# Brief: 200 W servo motor, 60 mm flange

**Who and why**
- An online brand sells motion parts to builders of small machines and robot axes. It wants an AC servo motor with a built-in encoder, without gearing or brake.
- Buyers fit it themselves. Returns come from rusty shafts, torn leads and motors that won't start on their amplifier.

**Performance**
- 200 W at 3000 rpm: 0.64 N m rated, 1.91 N m peak, up to 6000 rpm.
- Full power without pause in 40 °C air, on an aluminium plate 250 x 250 x 6 mm.
- Shaft loads: 245 N radial, 25 mm ahead of the mounting face, with 74 N axial either way. Bearing life 10,000 h at 3000 rpm.
- IP65, except the plugs.

**Must fit**
- Standard 60 mm square flange: pilot 50 h7 x 3 mm, four M5 socket-head screws on a 70 mm circle, put in from the motor's side.
- Shaft 14 h6, ending 30 mm ahead of the mounting face, 5 mm key, M5 thread in its end.
- 200 V three-phase servo amplifier, with keyed four-way power and six-way encoder plugs.
- Encoder supply 5 V, data on one RS-485 pair, absolute within one turn.

**Limits**
- 100 mm behind the mounting face, leads not counted.
- Lead outlets at most 13 mm beyond the flange, on one side only.
- 1.0 kg.

**Shipping and first start**
- Each lead withstands a 50 N pull.
- No rust on the shaft after three months in transit and storage.
- Any motor starts on any matching amplifier without adjustment; electrical zero within 3 electrical degrees.

**Business**
- 50,000 a year.
- Factory cost at most 40 USD, for a shop price near 100 USD.
- The maker has machining, welding, presses, coil winding and electronics assembly. Suppliers offer forging, plastics and rubber moulding, castings, extrusions, powder metal, plating and painting.

## Design

## What the loads ask

Stations are distances behind the mounting face. The bearing centres lie at 8 and 57.5 mm, a span of 49.5 mm. The 245 N load acts 33 mm ahead of the front one.

- Rear bearing: 245 x 33 / 49.5 = 163 N.
- Front bearing: 245 + 163 = 408 N.
- Shaft, at the keyseat's inner end: 245 N x 17.6 mm / 205 mm³ = 21 MPa. Even tripled for the notch, this is far below C45's bending fatigue limit of about 250 MPa.

Torque and heat decide the stator; the 408 N decides the front bearing.

## Four choices that set the layout

| Choice | Taken | Alternative | Why it loses |
|---|---|---|---|
| Housing | Extruded frame between two castings | Cast barrel | Over 50.5 mm, 1° of draft takes 0.9 mm per side from a 3 mm wall |
| Winding | 12 slots, 10 poles | 12 slots, 8 poles | With the same teeth it gives 0.25 N m/A instead of 0.34, so copper loss rises from 34 to about 62 W |
| Stator sheets | One piece, needle-wound | Twelve segments | They allow more copper, but must be joined round; the turns already fit a whole sheet |
| Angle sensor | Magnet and Hall chip | Optical disc | The disc needs clean assembly and careful centring, which the 40 USD aim can't carry |

One coil per tooth also keeps the end turns to 4.5 mm beyond the stack. An overlapped winding needs roughly twice that at each end, and would use most of the length to spare.

The frame is aluminium. Its 46 cm³ in steel would add about 240 g and break the 1.0 kg limit.

## Getting 0.64 N m from a 54 mm bore

The stack is 24 mm long, with 4 mm teeth. At 1.6 T a tooth carries 1.6 x 4 x 24 = 154 µWb. Four coils of 56 turns, with a winding factor of 0.933, link 0.032 Wb per phase.

- Torque constant: 1.5 x 5 x 0.032 x √2 = 0.34 N m/A. With friction, rated torque takes about 2 A.
- Peak torque takes 1.91 / 0.34 = 5.6 A. I allow 6.3 A for saturation.
- At 6000 rpm the back voltage is about 123 V between lines when hot and 132 V cold, below the amplifier's 200 V.
- Slot: 56 x 0.465² = 12.1 mm² of the coil side's 14.7 mm².

The 0.425 mm wire carries 14 A/mm². That works only because the stack is shrunk into the frame and the flange passes heat to the machine. I estimate 115 °C in the winding, 90 °C at the housing and 95 °C at the encoder. A housing that hot burns a hand, so the nameplate carries the hot-surface sign. The fitting instructions are still to be written, and before release they must ask for a guard wherever hands can reach the motor.

The stack is 54.1 ±0.04 mm in a 54 H6 seat. At 90 °C the aluminium gains 0.042 mm on the steel. The nominal pair stays tight, but the loosest may have no grip left, so a 2 mm dowel keys the stack. It stops turning only; so that heat still crosses and the stack can't slide, the fit must be tightened before release.

## A rotor that stays together

Ten 2.6 mm thick NdFeB magnets sit on a ten-sided core. Over its glass band the rotor measures 30.2 mm, in a 31 mm bore: a gap of 0.4 mm. At 6000 rpm each 3.2 g magnet pulls outward with 17 N on 178 mm² of glue, about 0.1 MPa. The band is the second hold.

The core is 0.03 mm tight on its 18 mm seat. This gives about 50 MPa and, at a friction of 0.1, over 50 N m of grip.

## Holding the shaft and keeping water out

The front bearing is a 6003, fixed both ways. A shoulder and a circlip hold its inner ring; a step in the flange and a screwed retainer hold the outer. The worst thrust is 74 N plus 50 N of preload. With 408 N radial the equivalent load is about 460 N. At a rating of 6 kN, life is (6000/460)³ million turns, about 12,000 h at 3000 rpm. A 6002, at 5.6 kN, would only just reach 10,000 h.

The rear 6001 floats under a wave washer, so heat can lengthen the shaft.

Four M3 x 60 tie bolts close the housing. The rear reaction tips the frame with 163 N x 51.5 mm = 8.4 N m, about 85 N on the worst bolt, well below an M3 bolt's usual preload of over 1 kN. The bolts stand outside the O-rings, so they need no seals. Each O-ring is squeezed from 1 to 0.8 mm. A 17 x 25 x 3 lip seal closes the shaft.

## Finding electrical zero

A 10 mm magnet, polarised across its diameter, faces the encoder board at 2.2 mm; the chip, not in the model yet, is to sit in that space. The magnet's poles stray by several degrees, so a key couldn't fix the angle. Each closed motor is turned against a master encoder, and its error table and zero are stored on its own board.

## Leads that get pulled

Both leads leave along the right side, toward the rear, which keeps the outlets low. A ferrule crimped on each jacket has an 8.6 mm wide flange. It bears on the cap's end wall beside a 6.8 mm arch, so a pull goes into the cap and not the solder.

The 5 mm power lead has four cores. Three pass through the frame to the connection board; the earth core ends under its own screw on bare frame metal. The 4 mm encoder lead has two pairs. Its cores make one turn inside the cover, so the cover can be lifted to reach the board's plug.

## Pieces and processes at 50,000 a year

| Pieces | Material | Process | What it asks of the shape |
|---|---|---|---|
| Front flange, rear bracket | Aluminium A380 | Die-cast, machined; bracket painted | Draft, at least 0.2 mm stock on turned faces |
| Frame | Aluminium 6063-T6 | Extruded, bored, painted | One section throughout |
| Laminations | Electrical steel M400-50A | Stamped, bonded | 0.5 mm sheet, 48 per motor |
| Formers, phase separators | PPS-GF40 | Moulded | No undercuts |
| Shaft | Steel C45 | Turned, seal land hardened, ground | Centres at both ends |
| Rotor core | Sintered steel | Pressed, bore ground | Straight prism |
| Retainer | Steel S355 | Stamped, zinc-plated | Flat |
| Balance rings | Brass C260 | Stamped | Flat |
| Magnet holder | Brass C360 | Turned | Bore and pocket from one end |
| Cover, caps | PBT-GF30 V0 | Moulded | Draft; one slide in the cover |
| Grommets | NBR | Compression-moulded | Pad, collar and bush in one |
| Gasket | NBR | Die-cut | Flat |
| Slot liners, insulating disc, nameplate | PET film or laminate | Die-cut; liners folded | Flat blanks |
| Boards | FR4 | Etched, drilled; encoder board populated | Each fits one way |

Bearings, seals, magnets, wire, plugs, dowels and screws are bought.

## Assembly and service

1. Bond the stack, line the slots, fit the formers, wind, slide in the separators, solder on the connection board and impregnate.
2. Heat the frame to 180 °C and drop the stator in. Solder the phases through the open rear end, fix the earth lug and close the power outlet.
3. Build the rotor with its bearings, push it into the flange and screw down the retainer.
4. Lower the frame over the rotor, add the bracket and tighten the tie bolts from the rear.
5. Fit the magnet holder and encoder board, plug in the lead and close the cover.
6. Calibrate and add the nameplate. Oil the shaft's collar, then add key and shaft tape.

Four screws open the encoder. If its board comes off, the motor must be phased again.

## Check against the brief

- **Power, torque, speed:** torque and speed are met by calculation, at 2 A and 132 V of 200 V; peak torque is to be tested. Full power without pause isn't shown: the temperatures are estimates, to be measured on the named plate before release. The thermal rating holds only on a plate like the one named. The encoder is expected just 10 K below its 105 °C trip.
- **Shaft loads and life:** loads met, 21 MPa; the bearing's rated life is about 12,000 h against 10,000 h. The grease's life near 90 °C isn't in that sum and must be worked out.
- **Flange, shaft, plugs, encoder signal:** the first three are met: pilot 50 h7 x 3 mm, 70 mm hole circle, shaft 30 mm out with 5 mm key and M5 thread, keyed four- and six-way plugs. The shaft's 14 mm end is ground to h6. The signal can't be judged until the encoder board's circuit is designed.
- **M5 screws from the motor's side:** met, with limits. Heads clear the frame by 0.3 mm, so plain washers don't fit. Beside the encoder outlet the screw goes in from the corner; only its hex key passes straight from behind.
- **Length:** met, 86.4 mm; the encoder lead's boot reaches 95 mm.
- **Outlets:** met, 10.9 mm over the screw head, on one side.
- **Mass:** 0.9 kg estimated, to be weighed.
- **IP65:** to be tested.
- **50 N lead pull:** to be tested on the crimp.
- **Rust:** to be tested over the three months. Anti-rust tape covers the shaft from its end to 5 mm ahead of the mounting face. That is 1.2 mm short of the collar, and alone would leave that strip and the collar bare. Both are brushed with a rust-preventive oil that the NBR seal tolerates, from 5 mm to the seal's lip at 0.6 mm, so no steel outside the lip stays bare.
- **Starting without adjustment:** to be tested on every motor, which gets its nameplate only if its zero repeats within 2 electrical degrees.
- **Volume:** casting, stamping and moulding suit 50,000 a year; the hours for winding and phasing are still to be worked out.
- **Cost:** not costed; pieces and work must be priced against the 40 USD before release. The magnetic sensor, whole stator sheets and moulded cover serve it.

design.py (build123d, millimetres) builds the pieces and their assembly, and ends with product, the parts list, where each made piece names the folder of its shop programs. Its other words: bodies: what moves as one, the first standing still; joins: how the copies of a body hold; joints: a tree, each at 0 in the pose drawn; loose: taken away before the rest moves; flexible: thin and springy; cables: drawn only; order: each copy with the way it comes from, and how far; show: about six seconds of the product at work; stands: false if it is held, hung or bolted down; mounted: what a wall, door or bench holds; in_place: wound, tied or threaded where it sits; yearly: how many are made in a year; spec: the ratings, loads, sizes and flows of such a product; drives: what moves each axis; tools: tool points with their payload; tolerances: datums, sizes and fits that matter, by piece. Part 1 of 2:

FILE: design.py
"""AC servo motor: 60 mm flange, 200 W, 200 V, 3000 rpm, twelve slots and ten poles, with a serial magnetic encoder.

Round pieces have their z along the shaft toward the rear, x toward the lead outlets and y downward.
A station (_AT) is a distance behind the mounting face.
"""

from math import cos, pi, radians, sin, tan

from build123d import *


# Mounting face: the 60 mm servo flange
SQUARE, FLANGE_T, FLANGE_R = 60, 6, 4
PILOT_D, PILOT_H, PILOT_HOLE_D = 50, 3, 18.5
MOUNT_PCD, MOUNT_D = 70, 5.8
LEAD_IN, EDGE = 0.5, 0.3

# Frame and tie bolts
ARM_HALF, ARM_R, RELIEF_R = 20.2, 1.3, 4.5
BRACKET_AT, BRACKET_T = 56.5, 4.5
FRAME_L = BRACKET_AT - FLANGE_T
TIE_SPOT = (17, 26.8)
TIE_L, SPRING_WASHER = 60, (3.1, 5.6, 1)  # DIN 7980 3: bore, outside, thickness
M3, M3_CLEAR, M25, M25_CLEAR = 3, 3.4, 2.5, 2.9
SEAT_D, LAND_D, LAND_AT, LAND_RAMP = 54, 53, 13, 2.5  # stator seat, and the land that the stack stops on
SPIGOT_D, SPIGOT_L, SPIGOT_BORE = 53.97, 3, 49.2
O_RING_BORE, O_RING_CORD, O_GROOVE_D, O_GROOVE_W, O_GROOVE_IN = 52, 1, 52.4, 1.4, 0.7
DOWEL_D, DOWEL_L, DOWEL_IN, DOWEL_FIT, DOWEL_SPOT = 2, 6, 3.5, 0.02, (11, 27.5)  # ISO 2338, one in each end of the frame
DOWEL_HOLE_D, DOWEL_HOLE_DEPTH, DOWEL_REAM_DEPTH = 2.1, 3, 4.5
STACK_PIN_L, STACK_PIN_TIP, STACK_PIN_AT, STACK_PIN_ANGLE = 4, 26.1, 42, 45  # a third dowel stands into the seat and keys the stack

# Die castings
STOCK, DRAFT_OUT, DRAFT_IN, ROOT_R = 0.4, 2, 3.5, 0.6
RIB_FOOT, POST_FOOT = (7.4, 7, 1.5), (7.6, 6, 2)  # length, width, corner radius

# Bearings (bore, outside, width, inner ring's outside) and seal (bore, outside, width)
FRONT_BEARING, FRONT_BEARING_AT = (17, 35, 10, 22.8), 3  # 6003-2Z/C3
REAR_BEARING, REAR_BEARING_AT = (12, 28, 8, 17.1), 53.5  # 6001-2Z/C3
BALL_SHARE, BALL_PLAY, SHIELD_GAP = 0.28, 0.03, 0.4
JOURNAL_FIT, HOUSING_FIT = 0.005, 0.01  # the middle of k5 (+0.001 to +0.009), and H7
SEAL, SEAL_AT, SEAL_FIT = (17, 25, 3), -1.5, 0.2
SHIELD_RELIEF_D, SHIELD_RELIEF = 30, 0.7
FRONT_BOSS_D, REAR_BOSS_D, POCKET_FLOOR = 40, 33, 2
RETAINER_AT = FRONT_BEARING_AT + FRONT_BEARING[2]
RETAINER_D, RETAINER_BORE, RETAINER_T, RETAINER_PCD, RETAINER_SCREW_L = 48.6, 31.5, 1.5, 41.6, 6
RETAINER_NIP = 0.15  # the bearing stands proud of its boss by more than its width strays
BOSS_AT = RETAINER_AT - RETAINER_NIP
CIRCLIP_GROOVE_D, CIRCLIP_GROOVE_W, CIRCLIP_T = 16.2, 1.1, 1  # DIN 471 17 x 1
WAVE_D, WAVE_BORE, WAVE_T, WAVE_ROOM, WAVE_PRESS = 27, 21, 0.3, 1.5, 0.2

# Rear bracket, from its front face
REAR_SEAT_FLOOR = REAR_BEARING_AT + REAR_BEARING[2] + WAVE_ROOM - BRACKET_AT
REAR_BOSS_L, REAR_BOSS_ROOT, REAR_HOLE_D = 3.5, 4.5, 13
WELL_D, WELL_BORE, WELL_FLOOR, REGISTER_DEPTH, REGISTER_PLAY = 46.2, 41.4, 8.5, 1.2, 0.2
TAP_DEPTH, TAP_DRILL_DEPTH = 5.5, 6.3

# Stator: its pieces have a tooth on +x, and are turned so that the power cores come in between two terminal pins
SLOTS, STACK_AT, SHEETS, SHEET_T, STATOR_TURN = 12, 21, 48, 0.5, -15
STACK_L = SHEETS * SHEET_T
STATOR_FIT, STATOR_BORE, TOOTH_W, SLOT_FLOOR, SLOT_R = 0.1, 31, 4, 24.5, 1
STATOR_D = SEAT_D + STATOR_FIT
STATOR_BAND = 0.04
SLOT_MOUTH, SHOE_ROOT, SHOE_TIP = 2, 16.7, 16
KEYWAY_W, KEYWAY_FLOOR, SCREW_WAY_W, SCREW_WAY_FLOOR = 2.2, 25.9, 3.6, 26.7  # notches in the rim, for the dowel and under the cap screw's tip
FORMER_D, FORMER_BORE, FORMER_T, FORMER_H, FORMER_WALL, GUARD_W = 51.8, 31.6, 1.5, 5, 1.1, 5.6
PEG_R, PEG_ANGLES, PEG_D, PEG_L, PEG_HOLE_D = 25.3, (0, 150, -150), 1.1, 1.5, 1.3  # a former fits one way
LINER_T, LINER_PLAY = 0.25, 0.1
LINER_L = STACK_L + 2 * (FORMER_T - LINER_PLAY)

# Winding. A needle of 1.2 runs through the slot's mouth and keeps a lane between the two coils of a slot.
# A coil's side has 14.7 mm2; its turns, 0.465 over the enamel, take 12.1 if they don't nest at all.
TURNS, WIRE_D, NEEDLE_LANE, COIL_FROM, COIL_TO, COIL_BUILD = 56, 0.425, 1.6, 17.3, 23.5, 3
CROSSOVER_X, CROSSOVER_W, WRAP_TURNS = 24.4, 4.4, 3
SEPARATOR_L, SEPARATOR_T, SEPARATOR_FROM, SEPARATOR_FOOT = 31, 1, 16.7, (0.8, 2.6)
TERMINAL_R, TERMINAL_D, TERMINAL_L, TERMINAL_FIT, TERMINAL_FLOOR = 24.7, 0.7, 6, 0.1, 1
TERMINAL_POST_W, TERMINAL_POST_H, WRAP_WINDOW = 2.4, 3.4, 4.6

# Connection board
RING_BOARD_D, RING_BOARD_BORE, RING_BOARD_T, RING_BOARD_SEAT, TERMINAL_HOLE_D = 52, 32, 1, 5.3, 1
RING_BOARD_AT = STACK_AT + STACK_L + RING_BOARD_SEAT
TAB_ANGLES, TAB_W, TAB_H, TAB_PLAY, TAB_NOTCH_FLOOR, TAB_NOTCH_R = (75, 195, 285), 2.4, 2.6, 0.2, 24.2, 0.6  # the board fits one way
DISC_D, DISC_T = 47.4, 0.25
PHASE_PAD_R, PHASE_PAD_ANGLES, PHASE_HOLE_D = 21.4, {"U": 15, "V": 45, "W": -15}, 1

# Shaft and rotor
SHAFT_D, SHAFT_OUT, COLLAR_PROUD = 14, 30, 0.8  # a hub that is pushed home on the collar clears the pilot
KEY_W, KEY_L, KEY_DEPTH, KEY_AT = 5, 20, 3, -17.5  # DIN 6885 A 5 x 5 x 20
KEY_FIT, KEY_BAND, KEY_END_PLAY = 0.02, (-0.022, 0.008), 0.2  # seat P9
END_TAP_D, END_TAP_DEPTH, END_DRILL_D, END_DRILL_DEPTH, CENTRE_D = 5, 8, 4.2, 11, 2.4
SHOULDER_D, CORE_BORE, CORE_FIT, NECK_D = 21, 18, 0.03, 15.5
POLES, CORE_AF, MAGNET_W, MAGNET_T, MAGNET_CROWN_R = 10, 24.6, 7.4, 2.6, 11
ROTOR_D = CORE_AF + 2 * MAGNET_T
BAND_T, BALANCE_D, BALANCE_BORE, BALANCE_T = 0.2, 29, 18.2, 1
PIN_D, PIN_FIT, PIN_BAND, PIN_AT, PIN_L = 5, 0.02, 0.008, 63.5, 4.5

# Encoder
HOLDER_D, HOLDER_L, SENSOR_MAGNET, GLUE_PLAY = 12, 8.3, (10, 2.5), 0.1
ENCODER_AT, ENCODER_D, BOARD_T = 74, 43, 1.6
ENCODER_PCD, ENCODER_ANGLES, ENCODER_HOLE_D = 36, (10, 120, 240), 2.7  # the board fits one way
SOCKET, SOCKET_X, PLUG, PLUG_IN, PLUG_PITCH = (4.05, 8.25, 4.25), 2, (5.7, 6.25, 2.8), 3.2, 1.25  # JST GH, four ways
LATCH_L, LATCH_W, LATCH_H = 1.4, 2, 0.35
SOLDER_TAIL, SOCKET_WAYS = (0.8, 0.2, 0.3), 4  # length, width, height

# Encoder cover, from its gasket face
GASKET_T, GASKET_ROOM = 1, 0.8  # squeezed by a fifth
COVER_AT = BRACKET_AT + BRACKET_T + GASKET_ROOM
COVER_L, COVER_BASE_L, COVER_INSET, COVER_WALL, COVER_EDGE_R = 24.2, 7.1, 0.3, 2, 0.6
CUP_D, PAD_HALF, SIDE_PAD_HALF, PAD_REACH, BLOCK_FACE, BLOCK_TOP = 51.2, 12.5, 14.7, 28.4, 27, 21.7
BLOCK_WALL, BLOCK_WALL_FROM, RECESS_D, RECESS_W, RECESS_L = 4, 8, 52, 23, 4.7
ROOM_BEVEL = (3.6, 6.8)  # it leaves a full wall and sealing land beside the tie bolt's pocket
BLOCK_CORE_SPOT, BLOCK_CORE_D, BLOCK_CORE_L = (23.4, -17.9), 3.4, 13
HEAD_POCKET_W, HEAD_POCKET_L, FOOT_D, FOOT_NOTCH_W = 6.4, 4.2, 5, 5.4
COVER_SPOT, COVER_SCREW_L = (-17.2, 25.5), 12
INSERT_D, INSERT_L = 4, 4
MOULD_DRAFT = 1
SHUT_OFF = 3  # the lean of a window's edges, along which a mould's halves shut on each other

# Lead outlets: z stands out from the motor, x runs from the screw toward the rear, y upward
POWER_OUTLET = dict(at=44.5, up=0, face=SQUARE / 2, width=13.5, height=8.5, lead=3.9, lead_d=5)
ENCODER_OUTLET = dict(at=74.8, up=12, face=BLOCK_FACE, width=19.2, height=9.8, pad=3.2, pad_width=22, lead=4.9, lead_d=4)
# rim: where the cap presses into the pad; seat: under the screw's head; side: the lead's y; hole: x, length and width of the way through the wall
POWER_OUTLET |= dict(pad=1.5, pad_width=14, rim=1.2, seat=9, screw=12, side=-1.4, hole=(7.1, 4, 6.2))
ENCODER_OUTLET |= dict(rim=2.6, seat=10.3, screw=14, side=0, hole=(6, 4.4, 4.4))
CAP_FRONT, CAP_SHOULDER, CAP_R, CAP_EDGE_R, CAP_SEAT_D = 5.5, 5.5, 3, 2, 7.2
CAP_WALL, CAP_TAIL, CAP_TAIL_W, CAP_TAIL_R, CAP_BOSS_D, CAP_RIB_T, CAP_RIB_H = 1.3, 11, 12.3, 2, 5.6, 1, 4.8
SCREW_RING_GROOVE = (5.4, 0.8)  # diameter and depth, for an O-ring 3 x 1
COLLAR_WALL, COLLAR_L, PAD_RIM, PAD_R = 0.8, 3, 0.2, 1.5
PAD_FRONT, PAD_REAR = -CAP_FRONT - PAD_RIM, CAP_TAIL + PAD_RIM
BUSH_FROM, BUSH_TO, BUSH_D, BUSH_SQUEEZE, BUSH_GRIP = 9.6, 11.6, 7.2, 0.2, 0.1
# Each lead is crimped in a brass ferrule, whose flange stands between the cap's end wall and two ribs: pull, push and twist go into the cap
FERRULE_FLANGE, FERRULE_FLANGE_R, FERRULE_L, FERRULE_T = (8.6, 5.8, 0.8), 1, 7.5, 0.3
CRIMP_FROM, CRIMP_L, CRIMP_DEPTH, STOP_RIB_X, STOP_RIB_GAP = 2.1, 5, 0.4, 8, 6
BOOT_T, BOOT_LAP = 0.5, 3
POWER_CORE_D, SIGNAL_CORE_D, JACKET_END, CORE_BEND_R, LOOP_STRAIGHT = 1.2, 0.8, 10.7, 3.9, 8
# The power cap's low apron covers the earth terminal on the frame, and takes a second screw
APRON_REACH, APRON_H, APRON_ROOF, APRON_ROOM_TO = 18.3, 4, 1.1, 3.7
APRON_STEP, APRON_SEAT = (4.8, -9), 3.6
APRON_SPOT, APRON_SCREW_L, APRON_TAP = (7.9, -15.2), 8, (5.2, 6)  # depths of thread and drill
EARTH_SPOT, EARTH_SCREW_L, LUG_ANGLE, LUG_T, LUG_L, LUG_WINDOW = (-0.25, -13.3), 6, 70, 0.5, 9, (6.6, 3.4)
EARTH_WASHER, EARTH_WASHER_TEETH = (3.2, 6, 0.4), 9  # DIN 6798 A 3.2
SLEEVE_L, SLEEVE_D, SLEEVE_FLARE_D, MARKER_D, MARKER_L = 8.5, 5.4, 6.4, 6.2, 1.8
LOOP_Y, LOOP_Z, MARKER_XS, SLEEVE_SPOT, SLEEVE_YAW, SLEEVE_DIP = 122, 43.2, (1.2, -3), (21, 113.7, 45.7), 27, 4
LEAD_PLUG_L, LEAD_PLUG_PITCH, LEAD_PLUG_H = 23.7, 4.14, 9.8  # Mini Universal MATE-N-LOK

# Nameplate and shipping tape
PLATE_W, PLATE_L, PLATE_T, PLATE_R, PLATE_AT = 24.5, 23, 0.2, 1, 21.5
TAPE_T, TAPE_PLAY, TAPE_FROM, TAPE_CUFF_D, TAPE_CUFF_L = 0.3, 0.05, -5, 16.2, 7
TAPE_RUCK_D, TAPE_RUCK_L, TAPE_RUCKS = 16.8, 1.4, ((-12, -12), (-15, 14))
TAPE_FLAPS = [(-SHAFT_OUT - 2 * TAPE_T, [(-6.4, -3), (-3.5, -6.6), (0.3, -7.8), (3, -6.8), (8.8, -6.6), (10.9, 3), (-2.9, 7.6), (-5, 2)]),
              (3 - SHAFT_OUT, [(-8.1, -1), (-11.3, 1.2), (-6.8, 8.7), (-3, 7.6), (-3, 1)])]

UP = (Align.CENTER, Align.CENTER, Align.MIN)
DOWN = (Align.CENTER, Align.CENTER, Align.MAX)
HALF_SLOT, COILS = 180 / SLOTS, SLOTS // 2


def turned(point, angle):
    a = radians(angle)
    return (point[0] * cos(a) - point[1] * sin(a), point[0] * sin(a) + point[1] * cos(a))


def pattern(point, count):
    return [turned(point, k * 360 / count) for k in range(count)]


def lean(height, angle):
    return height * tan(radians(angle))


TIE_SPOTS, COVER_SPOTS = pattern(TIE_SPOT, 4), pattern(COVER_SPOT, 4)
MOUNT_SPOTS = pattern(turned((MOUNT_PCD / 2, 0), 45), 4)
RETAINER_SPOTS = pattern((RETAINER_PCD / 2, 0), 3)
ENCODER_SPOTS = [turned((ENCODER_PCD / 2, 0), angle) for angle in ENCODER_ANGLES]
TERMINAL_SPOTS = pattern((TERMINAL_R, 0), SLOTS)
PHASE_SPOTS = {phase: turned((PHASE_PAD_R, 0), angle) for phase, angle in PHASE_PAD_ANGLES.items()}
PEG_SPOTS = [turned((PEG_R, 0), angle) for angle in PEG_ANGLES]
PITCH = {M25: 0.45, M3: 0.5, END_TAP_D: 0.8}


# ---------------------------------------------------------------- sketches

def outline(corners):
    """A face through corners (x, y) or (x, y, radius)."""
    points = [c[:2] for c in corners]
    clockwise = sum(a[0] * b[1] - a[1] * b[0] for a, b in zip(points, points[1:] + points[:1])) < 0
    with BuildSketch() as sketch:
        Polygon(*(points[::-1] if clockwise else points), align=None)
        for x, y, radius in (c for c in corners if len(c) == 3):
            fillet(sketch.vertices().sort_by_distance((x, y, 0))[0], radius)
    return sketch.sketch


def half_section(corners):
    """A face through corners (radius, z), to revolve about z."""
    return Plane.XZ * outline(corners)


def drafted(sketch, start, height, angle, edge=0):
    """A sketch drawn up from z = start with draft, its top edge rounded."""
    with BuildPart() as part:
        extrude(Plane.XY.offset(start) * sketch, height)
        draft(part.faces().filter_by(Plane.XY, reverse=True), Plane.XY.offset(start), angle)
        if edge:
            fillet(part.faces().sort_by(Axis.Z)[-1].edges(), edge)
    return part.part


def inside_corners(solid):
    """The sharp edges at which the metal stands on three sides."""
    sides = {}
    for face in solid.faces():
        for edge in face.edges():
            sides.setdefault(edge, []).append(face.normal_at(edge @ 0.5))
    return [edge for edge, (a, *b) in sides.items() if b and a.get_angle(b[0]) > 15 and solid.is_inside(edge @ 0.5 + (a - b[0]).normalized() * 0.05)]


def frame_corners(inset=0):
    """The frame's section: a square whose corners are relieved for the mounting screws."""
    far, near = SQUARE / 2 - inset, ARM_HALF - inset
    quarter = [(far, near, ARM_R), (near, near, RELIEF_R + inset), (near, far, ARM_R)]
    return [(*turned(c, 90 * k), c[2]) for k in range(4) for c in quarter]


def beside_tooth(along, across):
    """A point of the tooth before the slot on +x, in that slot's coordinates."""
    return turned((along, across), -HALF_SLOT)


def slot_floor_corner(play=0):
    a, flank = radians(HALF_SLOT), TOOTH_W / 2 - play
    return (*beside_tooth((SLOT_FLOOR + play - flank * sin(a)) / cos(a), flank), SLOT_R + play)


def both_sides(side):
    return side + [(c[0], -c[1], *c[2:]) for c in side[::-1]]


def slot_corners():
    """A slot on +x between parallel teeth with shoes."""
    a = radians(HALF_SLOT)
    lip = ((SHOE_TIP - SLOT_MOUTH / 2 * sin(a)) / cos(a), -SLOT_MOUTH / 2)
    return both_sides([(STATOR_BORE / 2 - 1, -SLOT_MOUTH / 2), lip, beside_tooth(SHOE_ROOT, TOOTH_W / 2), slot_floor_corner()])


def rim_notch(angle, floor, width, radius):
    """Corners of a notch that is open to a round rim."""
    return [(*turned(c, angle), *c[2:]) for c in both_sides([(floor, -width / 2, radius), (STATOR_D / 2 + LEAD_IN, -width / 2)])]


LINER_PATH = [corner[:2] for corner in slot_corners()[1:-1]]
STACK_NOTCHES = [rim_notch(STACK_PIN_ANGLE - STATOR_TURN, KEYWAY_FLOOR, KEYWAY_W, EDGE), rim_notch(-STATOR_TURN, SCREW_WAY_FLOOR, SCREW_WAY_W, SHEET_T / 2)]
TAB_NOTCHES = [rim_notch(angle, TAB_NOTCH_FLOOR, TAB_W + TAB_PLAY, TAB_NOTCH_R) for angle in TAB_ANGLES]


def o_ring_groove(face, way):
    """Corners of a spigot that stands on a face: from its root, through the O-ring's groove, to its lead-in."""
    r, root = SPIGOT_D / 2, O_GROOVE_D / 2
    steps = [(r, 0), (r, O_GROOVE_IN), (root, O_GROOVE_IN), (root, O_GROOVE_IN + O_GROOVE_W), (r, O_GROOVE_IN + O_GROOVE_W), (r, SPIGOT_L - EDGE), (r - EDGE, SPIGOT_L)]
    return [(x, face + way * z) for x, z in steps]


def tapped_hole(d, depth=TAP_DEPTH, drilled=TAP_DRILL_DEPTH):
    """A blind tapped hole down from z = 0, with its drilled end."""
    core = (d - PITCH[d]) / 2
    with BuildPart() as hole:
        revolve(half_section([(0, 0), (d / 2, 0), (d / 2, -depth), (core, -depth), (core, -drilled), (0, -drilled - lean(core, 20))]), Axis.Z)
    return hole.part


def blind_hole(d, depth, point=140):
    """A plain hole down from z = 0, with the drill's point."""
    with BuildPart() as hole:
        revolve(half_section([(0, 0), (d / 2, 0), (d / 2, -depth), (0, -depth - lean(d / 2, 90 - point / 2))]), Axis.Z)
    return hole.part


def cover_room():
    """The inside of the encoder cover at its mouth."""
    reach, half = PAD_REACH - COVER_WALL, PAD_HALF - COVER_WALL
    side, thick, top = BLOCK_FACE - COVER_WALL, BLOCK_FACE - BLOCK_WALL, BLOCK_TOP - COVER_WALL
    arms = outline([(side, half, 1), (half, half), (half, reach, 1), (-half, reach, 1), (-half, half), (-reach, half, 1), (-reach, -half, 1), (-half, -half), (-half, -reach, 1),
                    (half, -reach, 1), (half, -top, 1), (thick - ROOM_BEVEL[0], -top, 3), (thick, ROOM_BEVEL[1] - top, 3), (thick, -BLOCK_WALL_FROM, 0.8), (side, -BLOCK_WALL_FROM, 1)])
    with BuildSketch() as sketch:
        add(arms)
        Circle(CUP_D / 2 - COVER_WALL)
    return sketch.sketch


def cover_recess():
    """What is cored out of the cover's base."""
    across = SQUARE - 2 * (COVER_INSET + COVER_WALL)
    with BuildSketch() as sketch:
        Circle(RECESS_D / 2)
        RectangleRounded(across, RECESS_W, 1.5)
        RectangleRounded(RECESS_W, across, 1.5)
    return sketch.sketch


def corner_notch(spot, width):
    """Room round a screw in the frame's arm on +y, open to the nearest corner."""
    r = width / 2
    way = r if spot[0] > 0 else -r
    x, y = spot[0] - way, spot[1] - r
    return outline([(x, y, r), (x + 3 * way, y), (x + 3 * way, y + 3 * r), (x, y + 3 * r)])


def head_pocket():
    """Room under the cover for a tie bolt's head."""
    return drafted(corner_notch(TIE_SPOT, HEAD_POCKET_W), 0, HEAD_POCKET_L, SHUT_OFF)


def cap_corners(outlet, inset=0):
    half, tail = outlet["width"] / 2 - inset, CAP_TAIL_W / 2 - inset
    lower, upper = ([(inset - CAP_FRONT, way * half, CAP_R - inset), (CAP_SHOULDER - inset / 4, way * half, CAP_R - inset), (CAP_TAIL - inset, outlet["side"] + way * tail, CAP_TAIL_R - inset)]
                    for way in (-1, 1))
    return lower + upper[::-1]


def bush_arch(outlet, squeeze=0):
    """The section of an outlet's bush: round over the lead, with flanks that lean out toward the motor."""
    side, lead, radius = outlet["side"], outlet["lead"], BUSH_D / 2 - squeeze
    half, rise = turned((radius, 0), SHUT_OFF)
    foot = half + lean(lead + rise, SHUT_OFF)
    with BuildSketch() as sketch:
        with BuildLine():
            flanks = Polyline((side - half, lead + rise), (side - foot, 0), (side + foot, 0), (side + half, lead + rise))
            ThreePointArc(flanks @ 1, (side, lead + radius), flanks @ 0)
        make_face()
    return sketch.sketch


def wire_way(outlet, inset=0):
    """The way for an outlet's cores through the wall."""
    x, length, width = outlet["hole"]
    with BuildSketch() as sketch:
        with Locations((x, outlet["side"])):
            if width > length:
                SlotOverall(width - 2 * inset, length - 2 * inset, rotation=90)
            else:
                Circle(length / 2 - inset)
    return sketch.sketch


def outlet_plane(outlet, station=0):
    """The face that an outlet stands on, for a piece whose origin lies at that station."""
    return Plane((outlet["face"], -outlet["up"], outlet["at"] - station), (0, 0, 1), (1, 0, 0))


# ---------------------------------------------------------------- housing

def flange_casting():
    """The front flange as it leaves the die, which parts at the plate's rear face."""
    parting, top, nose = FLANGE_T + STOCK, BOSS_AT + STOCK, -PILOT_H - STOCK
    rim, shoulder, lip = parting + SPIGOT_L, FRONT_BEARING_AT + STOCK, SEAL_AT + STOCK
    pilot, spigot = PILOT_D / 2 + STOCK, SPIGOT_D / 2 + STOCK
    seat, seal, hole = (d / 2 - STOCK / 2 for d in (FRONT_BEARING[1], SEAL[1], PILOT_HOLE_D))
    with BuildPart() as part:
        with BuildSketch(Plane((0, 0, parting), (1, 0, 0), (0, 0, -1))):
            RectangleRounded(SQUARE + 3 * STOCK, SQUARE + 3 * STOCK, FLANGE_R + STOCK)
        extrude(amount=FLANGE_T + 2 * STOCK, taper=DRAFT_OUT)
        Cylinder(PILOT_D / 2, 4 * FLANGE_T, mode=Mode.SUBTRACT)
        revolve(half_section([
            (hole - lean(lip - nose, 2 * DRAFT_IN), nose), (pilot, nose), (pilot + lean(PILOT_H, DRAFT_IN), -STOCK), (spigot + lean(SPIGOT_L, DRAFT_IN), parting), (spigot, rim),
            (SPIGOT_BORE / 2, rim), (SPIGOT_BORE / 2 - lean(rim - POCKET_FLOOR, DRAFT_IN), POCKET_FLOOR, 1), (FRONT_BOSS_D / 2 + lean(top - POCKET_FLOOR, DRAFT_OUT), POCKET_FLOOR, 1),
            (FRONT_BOSS_D / 2, top), (seat, top), (seat - lean(top - shoulder, DRAFT_IN), shoulder, 0.8), (seal, shoulder), (seal - lean(shoulder - lip, 5), lip, 0.8), (hole, lip)]), Axis.Z)
        # Three ribs carry the retainer's screws
        with BuildSketch(mode=Mode.PRIVATE) as foot:
            RectangleRounded(*RIB_FOOT)
        rib = drafted(foot.sketch, POCKET_FLOOR - 1, top - POCKET_FLOOR + 1, DRAFT_OUT)
        with PolarLocations((FRONT_BOSS_D + SPIGOT_BORE) / 4, 3):
            add(rib)
        fillet(inside_corners(part.solid()), ROOT_R)
    return part.part


def make_front_flange():
    casting, thread, dowel_hole = flange_casting(), tapped_hole(M25), blind_hole(DOWEL_HOLE_D, DOWEL_HOLE_DEPTH)
    pilot, seat, seal, hole = PILOT_D / 2, (FRONT_BEARING[1] + HOUSING_FIT) / 2, SEAL[1] / 2, PILOT_HOLE_D / 2
    relief = FRONT_BEARING_AT - SHIELD_RELIEF
    with BuildPart() as part:
        add(casting)
        # Turned: pilot, faces, spigot, bearing seat and seal seat
        revolve(half_section([
            (hole, -PILOT_H), (pilot - LEAD_IN, -PILOT_H), (pilot, LEAD_IN - PILOT_H), (pilot, 0), (SQUARE, 0), (SQUARE, FLANGE_T), *o_ring_groove(FLANGE_T, 1),
            (RETAINER_D / 2, FLANGE_T + SPIGOT_L), (RETAINER_D / 2, BOSS_AT), (seat + LEAD_IN, BOSS_AT), (seat, BOSS_AT - LEAD_IN), (seat, FRONT_BEARING_AT),
            (SHIELD_RELIEF_D / 2, FRONT_BEARING_AT), (SHIELD_RELIEF_D / 2, relief), (seal + EDGE, relief), (seal, relief - LEAD_IN), (seal, SEAL_AT), (hole, SEAL_AT)]), Axis.Z, mode=Mode.INTERSECT)
        with BuildSketch():
            RectangleRounded(SQUARE, SQUARE, FLANGE_R)
        extrude(amount=2 * RETAINER_AT, both=True, mode=Mode.INTERSECT)
        chamfer(part.faces().filter_by(Plane.XY).filter_by_position(Axis.Z, -0.01, 0.01)[0].outer_wire().edges(), EDGE)
        with Locations(*[Location((x, y, 0), (180, 0, 0)) for x, y in MOUNT_SPOTS]):
            CounterSinkHole(MOUNT_D / 2, MOUNT_D / 2 + EDGE / 2, FLANGE_T + 1, 90)
        with Locations(*[Location((x, y, 0), (180, 0, 0)) for x, y in TIE_SPOTS]):
            CounterSinkHole(M3 / 2, M3 / 2 + EDGE, FLANGE_T + 1, 90)
        with Locations(*[(x, y, BOSS_AT) for x, y in RETAINER_SPOTS]):
            add(thread, mode=Mode.SUBTRACT)
        with Locations((*DOWEL_SPOT, FLANGE_T)):
            add(dowel_hole, mode=Mode.SUBTRACT)
    return part.part


def make_frame():
    seat, land = SEAT_D / 2, LAND_D / 2
    ramp, stop = LAND_AT - FLANGE_T, STACK_AT - FLANGE_T
    side = outlet_plane(POWER_OUTLET, FLANGE_T)
    apron_thread, dowel_seat = tapped_hole(M3, *APRON_TAP), blind_hole(DOWEL_D - DOWEL_FIT, DOWEL_REAM_DEPTH, 118)
    with BuildPart() as part:
        extrude(outline(frame_corners()), FRAME_L)
        with Locations(*TIE_SPOTS):
            Hole(M3_CLEAR / 2)
        revolve(half_section([(0, 0), (seat + EDGE, 0), (seat, LEAD_IN), (seat, ramp - LAND_RAMP), (land, ramp), (land, stop), (seat, stop),
                              (seat, FRAME_L - LEAD_IN), (seat + EDGE, FRAME_L), (0, FRAME_L)]), Axis.Z, mode=Mode.SUBTRACT)
        # The way for the phase cores, and the threads of the cap's two screws and the earth screw
        extrude(side * wire_way(POWER_OUTLET), -seat / 2, mode=Mode.SUBTRACT)
        with Locations(side):
            with Locations((0, 0), EARTH_SPOT):
                Hole(M3 / 2, seat / 2)
            with Locations(APRON_SPOT):
                add(apron_thread, mode=Mode.SUBTRACT)
        # Reamed seats for the dowels that clock flange, bracket and stack
        with Locations(Location((*DOWEL_SPOT, 0), (180, 0, 0)), (*DOWEL_SPOT, FRAME_L)):
            add(dowel_seat, mode=Mode.SUBTRACT)
        with Locations(Rot(0, 0, STACK_PIN_ANGLE) * Location((0, 0, STACK_PIN_AT - FLANGE_T), (0, 90, 0))):
            Cylinder((DOWEL_D - DOWEL_FIT) / 2, SQUARE, align=UP, mode=Mode.SUBTRACT)
    return part.part


BOARD_SEAT = ENCODER_AT - BRACKET_AT
WELL_TOP = BOARD_SEAT + REGISTER_DEPTH


def bracket_casting():
    """The rear bracket as it leaves the die, which parts at the plate's front face."""
    top, rim, nose, floor, back = WELL_TOP + STOCK, -SPIGOT_L - STOCK, -REAR_BOSS_L - STOCK, REAR_SEAT_FLOOR - STOCK, BRACKET_T + STOCK
    spigot, well = SPIGOT_D / 2 + STOCK, WELL_D / 2 + STOCK
    seat, hole = (d / 2 - STOCK / 2 for d in (REAR_BEARING[1], REAR_HOLE_D))
    with BuildPart() as part:
        add(drafted(outline(frame_corners()), -STOCK, BRACKET_T + 2 * STOCK, DRAFT_OUT))
        Cylinder(SPIGOT_BORE / 2 + 1, 4 * BRACKET_T, mode=Mode.SUBTRACT)
        revolve(half_section([
            (hole, floor), (seat - lean(floor - nose, DRAFT_IN), floor, 0.8), (seat, nose), (REAR_BOSS_D / 2, nose), (REAR_BOSS_D / 2 + lean(REAR_BOSS_ROOT - nose, DRAFT_OUT), REAR_BOSS_ROOT, 1),
            (SPIGOT_BORE / 2 - lean(POCKET_FLOOR - rim, DRAFT_IN), POCKET_FLOOR, 1), (SPIGOT_BORE / 2, rim), (spigot, rim), (spigot + lean(SPIGOT_L, DRAFT_IN), -STOCK), (spigot, back),
            (well + lean(top - back, DRAFT_OUT), back), (well, top), (WELL_BORE / 2, top), (WELL_BORE / 2 - lean(top - WELL_FLOOR, DRAFT_IN), WELL_FLOOR, 1),
            (hole - lean(WELL_FLOOR - floor, 2 * DRAFT_IN), WELL_FLOOR)]), Axis.Z)
        # Three posts for the encoder board
        with BuildSketch(Plane.XY.offset(WELL_FLOOR - 1)):
            with Locations(*[Rot(0, 0, angle) * Pos(ENCODER_PCD / 2 + 1, 0) for angle in ENCODER_ANGLES]):
                RectangleRounded(*POST_FOOT)
        extrude(amount=BOARD_SEAT + STOCK - WELL_FLOOR + 1, taper=DRAFT_OUT)
        fillet(inside_corners(part.solid()), ROOT_R)
    return part.part


def make_rear_bracket():
    casting, board_thread, dowel_hole = bracket_casting(), tapped_hole(M25), blind_hole(DOWEL_HOLE_D, DOWEL_HOLE_DEPTH)
    seat, hole, well, register = (REAR_BEARING[1] + HOUSING_FIT) / 2, REAR_HOLE_D / 2, WELL_D / 2, (ENCODER_D + REGISTER_PLAY) / 2
    with BuildPart() as part:
        add(casting)
        # Turned: bearing seat, spigot, faces, the cover's pilot and the board's register
        revolve(half_section([
            (hole, REAR_SEAT_FLOOR), (seat, REAR_SEAT_FLOOR), (seat, LEAD_IN - REAR_BOSS_L), (seat + LEAD_IN, -REAR_BOSS_L), (well, -REAR_BOSS_L), (well, -SPIGOT_L),
            *o_ring_groove(0, -1)[::-1], (SQUARE, 0), (SQUARE, BRACKET_T), (well, BRACKET_T), (well, WELL_TOP - LEAD_IN), (well - LEAD_IN, WELL_TOP),
            (register + EDGE, WELL_TOP), (register, WELL_TOP - EDGE), (register, BOARD_SEAT), (hole, BOARD_SEAT)]), Axis.Z, mode=Mode.INTERSECT)
        with Locations(*TIE_SPOTS):
            Hole(M3_CLEAR / 2)
        with Locations(*COVER_SPOTS):
            Hole(M25 / 2)
        with Locations(*[(x, y, BOARD_SEAT) for x, y in ENCODER_SPOTS]):
            add(board_thread, mode=Mode.SUBTRACT)
        with Locations(Location((*DOWEL_SPOT, 0), (180, 0, 0))):
            add(dowel_hole, mode=Mode.SUBTRACT)
    return part.part


def make_bearing_retainer():
    with BuildPart() as part:
        Cylinder(RETAINER_D / 2, RETAINER_T, align=UP)
        Hole(RETAINER_BORE / 2)
        with Locations(*RETAINER_SPOTS):
            Hole(M25_CLEAR / 2)
    return part.part


def make_encoder_cover():
    pads = outline([(PAD_REACH, PAD_HALF), (PAD_HALF, PAD_HALF), (PAD_HALF, PAD_REACH, ARM_R), (-PAD_HALF, PAD_REACH, ARM_R), (-PAD_HALF, SIDE_PAD_HALF), (-PAD_REACH, SIDE_PAD_HALF, ARM_R),
                    (-PAD_REACH, -SIDE_PAD_HALF, ARM_R), (-PAD_HALF, -SIDE_PAD_HALF), (-PAD_HALF, -PAD_REACH, ARM_R), (PAD_HALF, -PAD_REACH, ARM_R), (PAD_HALF, -BLOCK_TOP), (PAD_REACH, -BLOCK_TOP)])
    way = wire_way(ENCODER_OUTLET)
    with BuildPart() as part:
        # The cup with its flat pads; a slide forms the outlet's face square
        with BuildSketch(mode=Mode.PRIVATE) as cup:
            Circle(CUP_D / 2)
        for sketch in (cup.sketch, pads):
            add(drafted(sketch, COVER_BASE_L, COVER_L - COVER_BASE_L, MOULD_DRAFT, COVER_EDGE_R))
        split(bisect_by=Plane.YZ.offset(BLOCK_FACE), keep=Keep.BOTTOM)
        add(drafted(outline(frame_corners(COVER_INSET)), 0, COVER_BASE_L, MOULD_DRAFT))
        add(drafted(cover_room(), 0, COVER_L - COVER_WALL, MOULD_DRAFT), mode=Mode.SUBTRACT)
        add(drafted(cover_recess(), 0, RECESS_L, MOULD_DRAFT), mode=Mode.SUBTRACT)
        pocket = head_pocket()
        with PolarLocations(0, 4):
            add(pocket, mode=Mode.SUBTRACT)
        # Four feet stand on the bracket: they carry the screws' clamp and set the gasket's squeeze
        with Locations(*COVER_SPOTS):
            Cone(FOOT_D / 2 - lean(GASKET_ROOM, DRAFT_OUT), FOOT_D / 2, GASKET_ROOM, align=DOWN)
        with Locations(*[(x, y, COVER_BASE_L) for x, y in COVER_SPOTS]):
            Cone(M25_CLEAR / 2, M25_CLEAR / 2 + lean(COVER_BASE_L, MOULD_DRAFT / 2), COVER_BASE_L + GASKET_ROOM, align=DOWN, mode=Mode.SUBTRACT)
        with BuildSketch(outlet_plane(ENCODER_OUTLET, COVER_AT)):
            Circle(INSERT_D / 2)
            add(way)
        extrude(amount=-BLOCK_WALL - 2, mode=Mode.SUBTRACT)
        # The outlet block's thick corner is cored out from the rear
        with Locations((*BLOCK_CORE_SPOT, COVER_L)):
            Cone(BLOCK_CORE_D / 2 - lean(BLOCK_CORE_L, MOULD_DRAFT), BLOCK_CORE_D / 2, BLOCK_CORE_L, align=DOWN, mode=Mode.SUBTRACT)
    return part.part


def make_cover_gasket():
    section, notches = outline(frame_corners(COVER_INSET)), [corner_notch(TIE_SPOT, HEAD_POCKET_W), corner_notch(COVER_SPOT, FOOT_NOTCH_W)]
    with BuildPart() as part:
        with BuildSketch():
            add(section)
            Circle(CUP_D / 2 - COVER_WALL, mode=Mode.SUBTRACT)
            with PolarLocations(0, 4):
                add(notches, mode=Mode.SUBTRACT)
        extrude(amount=GASKET_T)
    return part.part


def cap_skin(outlet):
    """The outside, with a seat for the screw's head and a groove for the O-ring under it."""
    groove_d, groove_depth = SCREW_RING_GROOVE
    with BuildPart() as part:
        add(drafted(outline(cap_corners(outlet)), outlet["rim"], outlet["height"] - outlet["rim"], MOULD_DRAFT, CAP_EDGE_R))
        with Locations((0, 0, outlet["seat"])):
            Cone(CAP_SEAT_D / 2 + lean(CAP_WALL, 25), CAP_SEAT_D / 2, CAP_WALL, align=DOWN)
            Cylinder(groove_d / 2, groove_depth, align=DOWN, mode=Mode.SUBTRACT)
    return part.part


def outlet_cap(outlet):
    rim, ceiling = outlet["rim"], outlet["height"] - CAP_WALL
    mid_wall = outline(cap_corners(outlet, CAP_WALL / 2))
    with BuildSketch() as ribs:
        with Locations((STOP_RIB_X, outlet["side"])):
            Rectangle(CAP_RIB_T, 2 * outlet["width"])
            Rectangle(CAP_RIB_T, STOP_RIB_GAP, mode=Mode.SUBTRACT)
        add(mid_wall, mode=Mode.INTERSECT)
        Rectangle(CAP_RIB_T, outlet["width"] - CAP_WALL)
        Rectangle(CAP_FRONT - CAP_WALL / 2, CAP_RIB_T, align=(Align.MAX, Align.CENTER))
    with BuildPart() as part:
        add(cap_skin(outlet))
        add(drafted(outline(cap_corners(outlet, CAP_WALL)), rim, ceiling - rim, MOULD_DRAFT, CAP_EDGE_R - CAP_WALL - 0.2), mode=Mode.SUBTRACT)
        # The boss stands on the motor and limits the pad's squeeze; three ribs tie it to the walls, and two stand behind the ferrule's flange
        Cone(CAP_BOSS_D / 2, CAP_BOSS_D / 2 + lean(ceiling, MOULD_DRAFT), ceiling, align=UP)
        fillet(part.edges(Select.LAST).filter_by(GeomType.CIRCLE).sort_by(Axis.Z)[-1], EDGE)
        for rib in ribs.faces():
            add(drafted(rib, ceiling, -CAP_RIB_H, -MOULD_DRAFT * 0.6))
        Cone(M3_CLEAR / 2 + lean(outlet["height"], MOULD_DRAFT * 0.6), M3_CLEAR / 2, outlet["height"], align=UP, mode=Mode.SUBTRACT)
        # The arch that squeezes the bush onto the ferrule
        extrude(Plane.YZ.offset(BUSH_FROM - FERRULE_FLANGE[2]) * bush_arch(outlet, BUSH_SQUEEZE), CAP_TAIL, mode=Mode.SUBTRACT)
    return part.part


def outlet_grommet(outlet, lower_corners):
    """A pad under the cap's rim, a collar that lines the way through the wall and clocks the outlet, and a bush stretched over the ferrule."""
    top, side, lead = outlet["pad_width"] / 2, outlet["side"], outlet["lead"]
    width, height, _ = FERRULE_FLANGE
    with BuildPart() as part:
        extrude(outline([(PAD_REAR, top, PAD_R), (PAD_FRONT, top, PAD_R), *lower_corners]), outlet["pad"])
        Hole(CAP_BOSS_D / 2)
        extrude(wire_way(outlet), -COLLAR_L)
        extrude(wire_way(outlet, COLLAR_WALL), COLLAR_L + outlet["pad"], both=True, mode=Mode.SUBTRACT)
        extrude(Plane.YZ.offset(BUSH_FROM) * bush_arch(outlet), BUSH_TO - BUSH_FROM)
        with Locations(Location((BUSH_FROM, side, lead), (0, 90, 0))):
            Cylinder(outlet["lead_d"] / 2 + FERRULE_T - BUSH_GRIP, FERRULE_L, align=UP, mode=Mode.SUBTRACT)
            Box(height + PAD_RIM, width + PAD_RIM, BUSH_FROM - outlet["hole"][0], align=DOWN, mode=Mode.SUBTRACT)
    return part.part


def apron_skin():
    rim, root = POWER_OUTLET["rim"], POWER_OUTLET["side"]
    corners = [(-CAP_FRONT, root), (-CAP_FRONT, -APRON_REACH, CAP_R), (CAP_TAIL, -APRON_REACH, CAP_R), (CAP_TAIL, root)]
    x, y = APRON_STEP
    step = outline([(x, y, CAP_TAIL_R), (x, -2 * APRON_REACH), (2 * CAP_TAIL, -2 * APRON_REACH), (2 * CAP_TAIL, y)])
    with BuildPart() as part:
        add(drafted(outline(corners), rim, APRON_H - rim, MOULD_DRAFT, EDGE))
        add(drafted(step, APRON_SEAT, APRON_H, -MOULD_DRAFT), mode=Mode.SUBTRACT)
    return part.part


def make_power_cap():
    rim, wall, r = POWER_OUTLET["rim"], -POWER_OUTLET["width"] / 2, CAP_R - CAP_WALL
    front, far, mouth = CAP_WALL - CAP_FRONT, CAP_WALL - APRON_REACH, wall + CAP_R + EDGE
    lug_room = outline([(front, mouth), (front, far, r), (APRON_ROOM_TO, far, r), (APRON_ROOM_TO, wall - CAP_R, r), (CAP_SHOULDER, mouth)])
    with BuildPart() as part:
        add(apron_skin())
        add(cap_skin(POWER_OUTLET), mode=Mode.SUBTRACT)
        add(outlet_cap(POWER_OUTLET))
        add(drafted(lug_room, rim, APRON_H - APRON_ROOF - rim, MOULD_DRAFT), mode=Mode.SUBTRACT)
        # The second screw stands outside the seal, on a foot of its own
        with Locations(APRON_SPOT):
            Cone(CAP_BOSS_D / 2, CAP_BOSS_D / 2 + lean(rim, MOULD_DRAFT), rim, align=UP)
            Cone(M3_CLEAR / 2 + lean(APRON_H, MOULD_DRAFT), M3_CLEAR / 2, APRON_H, align=UP, mode=Mode.SUBTRACT)
    return part.part


def make_encoder_cap():
    return outlet_cap(ENCODER_OUTLET)


def make_power_grommet():
    far, side, step = -APRON_REACH - PAD_RIM, APRON_ROOM_TO + CAP_WALL, POWER_OUTLET["side"] - CAP_TAIL_W / 2 - PAD_RIM
    eye, barrel = LUG_WINDOW
    with BuildPart() as part:
        add(outlet_grommet(POWER_OUTLET, [(PAD_FRONT, far, PAD_R), (side, far, PAD_R), (side, step, CAP_R), (PAD_REAR, step, PAD_R)]))
        # The earth lug lies on the bare frame
        with BuildSketch(Location(EARTH_SPOT, LUG_ANGLE)):
            Circle(eye / 2)
            SlotOverall(LUG_L + barrel, barrel, align=(Align.MIN, Align.CENTER))
        extrude(amount=POWER_OUTLET["pad"], mode=Mode.SUBTRACT)
    return part.part


def make_encoder_grommet():
    return outlet_grommet(ENCODER_OUTLET, [(x, -ENCODER_OUTLET["pad_width"] / 2, PAD_R) for x in (PAD_FRONT, PAD_REAR)])


def make_nameplate():
    with BuildPart() as part:
        with BuildSketch():
            RectangleRounded(PLATE_W, PLATE_L, PLATE_R)
        extrude(amount=PLATE_T)
    return part.part


# ---------------------------------------------------------------- stator

def make_stator_lamination():
    slot, notches = outline(slot_corners()), [outline(notch) for notch in STACK_NOTCHES]
    with BuildPart() as part:
        with BuildSketch():
            Circle(STATOR_D / 2)
            Circle(STATOR_BORE / 2, mode=Mode.SUBTRACT)
            with PolarLocations(0, SLOTS, HALF_SLOT):
                add(slot, mode=Mode.SUBTRACT)
            with Locations(*PEG_SPOTS):
                Circle(PEG_HOLE_D / 2, mode=Mode.SUBTRACT)
            add(notches, mode=Mode.SUBTRACT)
        extrude(amount=SHEET_T)
    return part.part


def make_slot_liner():
    """It lines the slot from lip to lip, and stands out at both ends to keep the wire 1.5 from the iron."""
    with BuildPart() as part:
        with BuildSketch():
            with BuildLine():
                FilletPolyline(*LINER_PATH, radius=SLOT_R)
                offset(amount=LINER_T, side=Side.LEFT)
            make_face()
        extrude(amount=LINER_L / 2, both=True)
    return part.part


def former_window():
    return outline(both_sides([beside_tooth(STATOR_BORE / 2 - 1, TOOTH_W / 2 - LINER_PLAY), slot_floor_corner(LINER_PLAY)]))


def former(wall_h):
    slot = former_window()
    rim, slope = FORMER_D / 2, lean(wall_h - FORMER_T, MOULD_DRAFT)
    with BuildPart() as part:
        with BuildSketch():
            Circle(rim)
            Circle(FORMER_BORE / 2, mode=Mode.SUBTRACT)
            with PolarLocations(0, SLOTS, HALF_SLOT):
                add(slot, mode=Mode.SUBTRACT)
        extrude(amount=FORMER_T)
        # The outer wall keeps the wire off the frame; a guard on each tooth keeps it off the rotor and the liners in their slots
        revolve(half_section([(rim - FORMER_WALL, FORMER_T), (rim, FORMER_T), (rim - slope, wall_h), (rim - FORMER_WALL + slope, wall_h)]), Axis.Z)
        with BuildSketch(Plane.XY.offset(FORMER_T)):
            with PolarLocations(COIL_FROM - FORMER_WALL / 2, SLOTS):
                Rectangle(FORMER_WALL, GUARD_W)
        extrude(amount=FORMER_H - FORMER_T, taper=MOULD_DRAFT)
        with Locations(*PEG_SPOTS):
            Cone(PEG_D / 2 - lean(PEG_L, DRAFT_OUT), PEG_D / 2, PEG_L, align=DOWN)
    return part.part


def make_coil_former():
    return former(FORMER_H)


def make_terminal_former():
    """The rear former, whose wall carries the connection board."""
    wall, tab_t = (FORMER_D - FORMER_WALL) / 2, FORMER_WALL - TAB_PLAY
    tab = outline(both_sides([(0, -TAB_W / 2), (TAB_H - LEAD_IN, -TAB_W / 2), (TAB_H, LEAD_IN - TAB_W / 2)]))
    with BuildPart() as part:
        add(former(RING_BOARD_SEAT))
        # A post on each tooth takes a terminal pin; the wall is open there for the needle to wrap it
        with BuildSketch(Plane.XY.offset(FORMER_T)):
            with PolarLocations(COIL_TO + LINER_PLAY, SLOTS):
                Rectangle(wall - COIL_TO, TERMINAL_POST_W, align=(Align.MIN, Align.CENTER))
        extrude(amount=TERMINAL_POST_H - FORMER_T, taper=MOULD_DRAFT)
        with BuildSketch(Plane.XY.offset(TERMINAL_POST_H)):
            with PolarLocations(wall, SLOTS):
                Rectangle(2 * FORMER_WALL, WRAP_WINDOW)
        extrude(amount=RING_BOARD_SEAT, taper=-MOULD_DRAFT, mode=Mode.SUBTRACT)
        with Locations(*[(x, y, TERMINAL_FLOOR) for x, y in TERMINAL_SPOTS]):
            Cylinder((TERMINAL_D - TERMINAL_FIT) / 2, TERMINAL_L, align=UP, mode=Mode.SUBTRACT)
        # Three tabs centre and clock the board before it meets the pins
        for angle in TAB_ANGLES:
            extrude(Rot(0, 0, angle) * Location((wall, 0, RING_BOARD_SEAT), (0, -90, 0)) * tab, tab_t / 2, both=True)
    return part.part


def make_stator_coil():
    """One run of wire: from the pin of the tooth along +x, round that tooth, behind the lane, the other way round the next tooth, and onto its pin."""
    # Each tooth's turns are one block
    core, reach, a = TOOTH_W / 2 + LINER_T, STACK_L / 2 + FORMER_T, radians(HALF_SLOT)
    first_build = (COIL_FROM * sin(a) - NEEDLE_LANE / 2) / cos(a) - core
    full_from = COIL_FROM + (COIL_BUILD - first_build) / tan(a)
    wrap = ring(TERMINAL_D, TERMINAL_D + 2 * WIRE_D, WRAP_TURNS * WIRE_D)
    with BuildPart() as block:
        for x, build in ((COIL_FROM, first_build), (full_from, COIL_BUILD), (COIL_TO, COIL_BUILD)):
            with BuildSketch(Plane.YZ.offset(x)):
                RectangleRounded(2 * (core + build), 2 * (reach + build), build)
        loft(ruled=True)
        Box(SQUARE, 2 * core, 2 * reach, mode=Mode.SUBTRACT)
        with Locations((TERMINAL_R, 0, STACK_L / 2 + TERMINAL_POST_H)):
            add(wrap)
            with Locations(Location((-(TERMINAL_D + WIRE_D) / 2, 0, WIRE_D), (0, 90, 0))):
                Cylinder(WIRE_D / 2, TERMINAL_R - COIL_TO, align=DOWN)
    with BuildPart() as part:
        with PolarLocations(0, 2, angular_range=4 * HALF_SLOT):
            add(block.part)
        # The crossover's wire is drawn square
        with Locations(Rot(0, 0, HALF_SLOT) * Pos(CROSSOVER_X, 0, reach + 1)):
            Box(WIRE_D, CROSSOVER_W, WIRE_D)
            with GridLocations(0, CROSSOVER_W - WIRE_D, 1, 2):
                Box(3 * WIRE_D, WIRE_D, WIRE_D, align=(Align.MAX, Align.CENTER, Align.CENTER))
    return part.part


def make_phase_separator():
    """It slides into the needle's lane after winding: its web parts the two coils of a slot, and its foot shuts the slot's mouth."""
    with BuildPart() as part:
        with BuildSketch():
            with Locations((SEPARATOR_FROM, 0)):
                Rectangle(*SEPARATOR_FOOT, align=(Align.MIN, Align.CENTER))
                Rectangle(SLOT_FLOOR - LINER_T - LINER_PLAY - SEPARATOR_FROM, SEPARATOR_T, align=(Align.MIN, Align.CENTER))
        extrude(amount=SEPARATOR_L / 2, both=True)
        chamfer(part.faces().sort_by(Axis.Z)[-1].edges(), SEPARATOR_T / 4)
    return part.part


def make_insulating_disc():
    """It lies between the end turns and the connection board's tracks."""
    return ring(RING_BOARD_BORE, DISC_D, DISC_T)


def make_connection_board():
    notches = [outline(notch) for notch in TAB_NOTCHES]
    with BuildPart() as part:
        with BuildSketch():
            Circle(RING_BOARD_D / 2)
            add(notches, mode=Mode.SUBTRACT)
        extrude(amount=RING_BOARD_T)
        Hole(RING_BOARD_BORE / 2)
        with Locations(*TERMINAL_SPOTS):
            Hole(TERMINAL_HOLE_D / 2)
        with Locations(*PHASE_SPOTS.values()):
            Hole(PHASE_HOLE_D / 2)
    return part.part


# ---------------------------------------------------------------- rotor and encoder

# Diameter and rear station of each step, from the output end
SHAFT_STEPS = [(SHAFT_D, -PILOT_H - COLLAR_PROUD), (FRONT_BEARING[0] + JOURNAL_FIT, RETAINER_AT), (SHOULDER_D, STACK_AT - BALANCE_T), (CORE_BORE + CORE_FIT, STACK_AT + STACK_L + 2 * BALANCE_T),
               (NECK_D, REAR_BEARING_AT), (REAR_BEARING[0] + JOURNAL_FIT, PIN_AT), (PIN_D + PIN_FIT, PIN_AT + PIN_L)]
KEY_SEAT = Plane((0, KEY_DEPTH - SHAFT_D / 2, KEY_AT), (0, 0, 1), (0, -1, 0))


def shaft_corners():
    """The shaft's outline as (radius, z), with a lead-in on every outer corner."""
    corners, start, sizes = [], -SHAFT_OUT, [0] + [d for d, _ in SHAFT_STEPS] + [0]
    for (d, end), before, after in zip(SHAFT_STEPS, sizes, sizes[2:]):
        r = d / 2
        corners += [(r - LEAD_IN, start), (r, start + LEAD_IN)] if d > before else [(r, start)]
        corners += [(r, end - LEAD_IN), (r - LEAD_IN, end)] if d > after else [(r, end)]
        start = end
    return corners


def make_shaft():
    tap, drill, mouth = END_TAP_D / 2, END_DRILL_D / 2, -SHAFT_OUT
    with BuildPart() as part:
        # It is ground between the thread's countersink and a centre in the pin
        revolve(half_section([(0, mouth), *shaft_corners(), (CENTRE_D / 2, PIN_AT + PIN_L), (0, PIN_AT + PIN_L - CENTRE_D / 2)]), Axis.Z)
        revolve(half_section([(0, mouth), (tap + EDGE, mouth), (tap, mouth + EDGE), (tap, mouth + END_TAP_DEPTH), (drill, mouth + END_TAP_DEPTH), (drill, mouth + END_DRILL_DEPTH),
                              (0, mouth + END_DRILL_DEPTH + lean(drill, 20))]), Axis.Z, mode=Mode.SUBTRACT)
        with BuildSketch(Plane.XY.offset(FRONT_BEARING_AT)):
            Circle(SHOULDER_D / 2)
            Circle(CIRCLIP_GROOVE_D / 2, mode=Mode.SUBTRACT)
        extrude(amount=-CIRCLIP_GROOVE_W, mode=Mode.SUBTRACT)
        with BuildSketch(KEY_SEAT):
            SlotOverall(KEY_L + KEY_END_PLAY, KEY_W - KEY_FIT)
        extrude(amount=KEY_W, mode=Mode.SUBTRACT)
    return part.part

def make_rotor_core():
    with BuildPart() as part:
        with BuildSketch():
            RegularPolygon(CORE_AF / 2, POLES, major_radius=False, rotation=180 / POLES)
        extrude(amount=STACK_L)
        Hole(CORE_BORE / 2)
        chamfer(part.edges().filter_by(GeomType.CIRCLE), LEAD_IN)
    return part.part


def make_rotor_magnet():
    with BuildPart() as part:
        with BuildSketch():
            with Locations((CORE_AF / 2 + MAGNET_T, 0)):
                Rectangle(2 * MAGNET_T, MAGNET_W)
            with Locations((ROTOR_D / 2 - MAGNET_CROWN_R, 0)):
                Circle(MAGNET_CROWN_R, mode=Mode.INTERSECT)
        extrude(amount=STACK_L)
    return part.part


def ring(bore, outside, width, edge=0):
    with BuildPart() as part:
        Cylinder(outside / 2, width, align=UP)
        if edge:
            chamfer(part.edges().filter_by(GeomType.CIRCLE), edge)
        if bore:
            Hole(bore / 2)
    return part.part


def make_balance_ring():
    return ring(BALANCE_BORE, BALANCE_D, BALANCE_T)


def make_rotor_band():
    return ring(ROTOR_D, ROTOR_D + 2 * BAND_T, STACK_L)


def make_sensor_magnet():
    return ring(0, *SENSOR_MAGNET, 0.2)


def make_magnet_holder():
    with BuildPart() as part:
        Cylinder(HOLDER_D / 2, HOLDER_L, align=UP)
        with Locations((0, 0, HOLDER_L)):
            CounterBoreHole(PIN_D / 2, (SENSOR_MAGNET[0] + GLUE_PLAY) / 2, SENSOR_MAGNET[1])
        ends = part.edges().filter_by(GeomType.CIRCLE).group_by(Axis.Z)
        chamfer(ends[0] + ends[-1], EDGE)
    return part.part


def make_encoder_board():
    with BuildPart() as part:
        Cylinder(ENCODER_D / 2, BOARD_T, align=UP)
        with Locations(*ENCODER_SPOTS):
            Hole(ENCODER_HOLE_D / 2)
    return part.part


# ---------------------------------------------------------------- bought parts

def inner_ring(bearing):
    bore, outside, width, shoulder = bearing
    with BuildPart() as part:
        add(ring(bore, shoulder, width))
        with Locations((0, 0, width / 2)):
            Torus((bore + outside) / 4, BALL_SHARE * (outside - bore) / 2 + BALL_PLAY, mode=Mode.SUBTRACT)
    return part.part


def outer_ring(bearing):
    # Its shields and its row of balls are one with it
    bore, outside, width, shoulder = bearing
    with BuildPart() as part:
        add(ring(shoulder + SHIELD_GAP, outside, width, EDGE))
        with Locations((0, 0, width / 2)):
            Torus((bore + outside) / 4, BALL_SHARE * (outside - bore) / 2)
    return part.part


def make_shaft_seal():
    lip, case, width = SEAL[0] / 2, (SEAL[1] + SEAL_FIT) / 2, SEAL[2]
    with BuildPart() as part:
        revolve(half_section([(case, 0), (case, width), (lip + 1, width), (lip - 0.1, 0.9), (lip + 0.5, 0.4), (lip + 1.5, width - 1), (case - 1, width - 1), (case - 1, 0)]), Axis.Z)
    return part.part


def make_o_ring(bore):
    with BuildPart() as part:
        Torus((bore + O_RING_CORD) / 2, O_RING_CORD / 2)
    return part.part


def make_circlip():
    r = CIRCLIP_GROOVE_D / 2
    with BuildPart() as part:
        with BuildSketch():
            with Locations((-0.4, 0)):
                Circle(r + 1.9)
            with Locations((r + 1.6, 2.4), (r + 1.6, -2.4)):
                Circle(1.8)
                Circle(0.85, mode=Mode.SUBTRACT)
            Circle(r, mode=Mode.SUBTRACT)
            with Locations((r, 0)):
                Rectangle(r, 1.6, mode=Mode.SUBTRACT)
        extrude(amount=CIRCLIP_T)
    return part.part


def make_wave_washer():
    """Three waves, as fitted; free, they are 1 higher than their room."""
    rise, steps = WAVE_ROOM + WAVE_PRESS - WAVE_T, 24
    with BuildPart() as part:
        for half in (0, steps // 2):
            for k in range(half, half + steps // 2 + 1):
                with BuildSketch(Plane.XZ.rotated((0, 0, k * 360 / steps))):
                    with Locations((WAVE_BORE / 2, rise * sin(3 * pi * k / steps) ** 2)):
                        Rectangle((WAVE_D - WAVE_BORE) / 2, WAVE_T, align=Align.MIN)
            loft(ruled=True)
    return part.part


def make_key():
    with BuildPart() as part:
        with BuildSketch():
            SlotOverall(KEY_L, KEY_W)
        extrude(amount=KEY_W)
        chamfer(part.edges().filter_by(Plane.XY), EDGE)
    return part.part
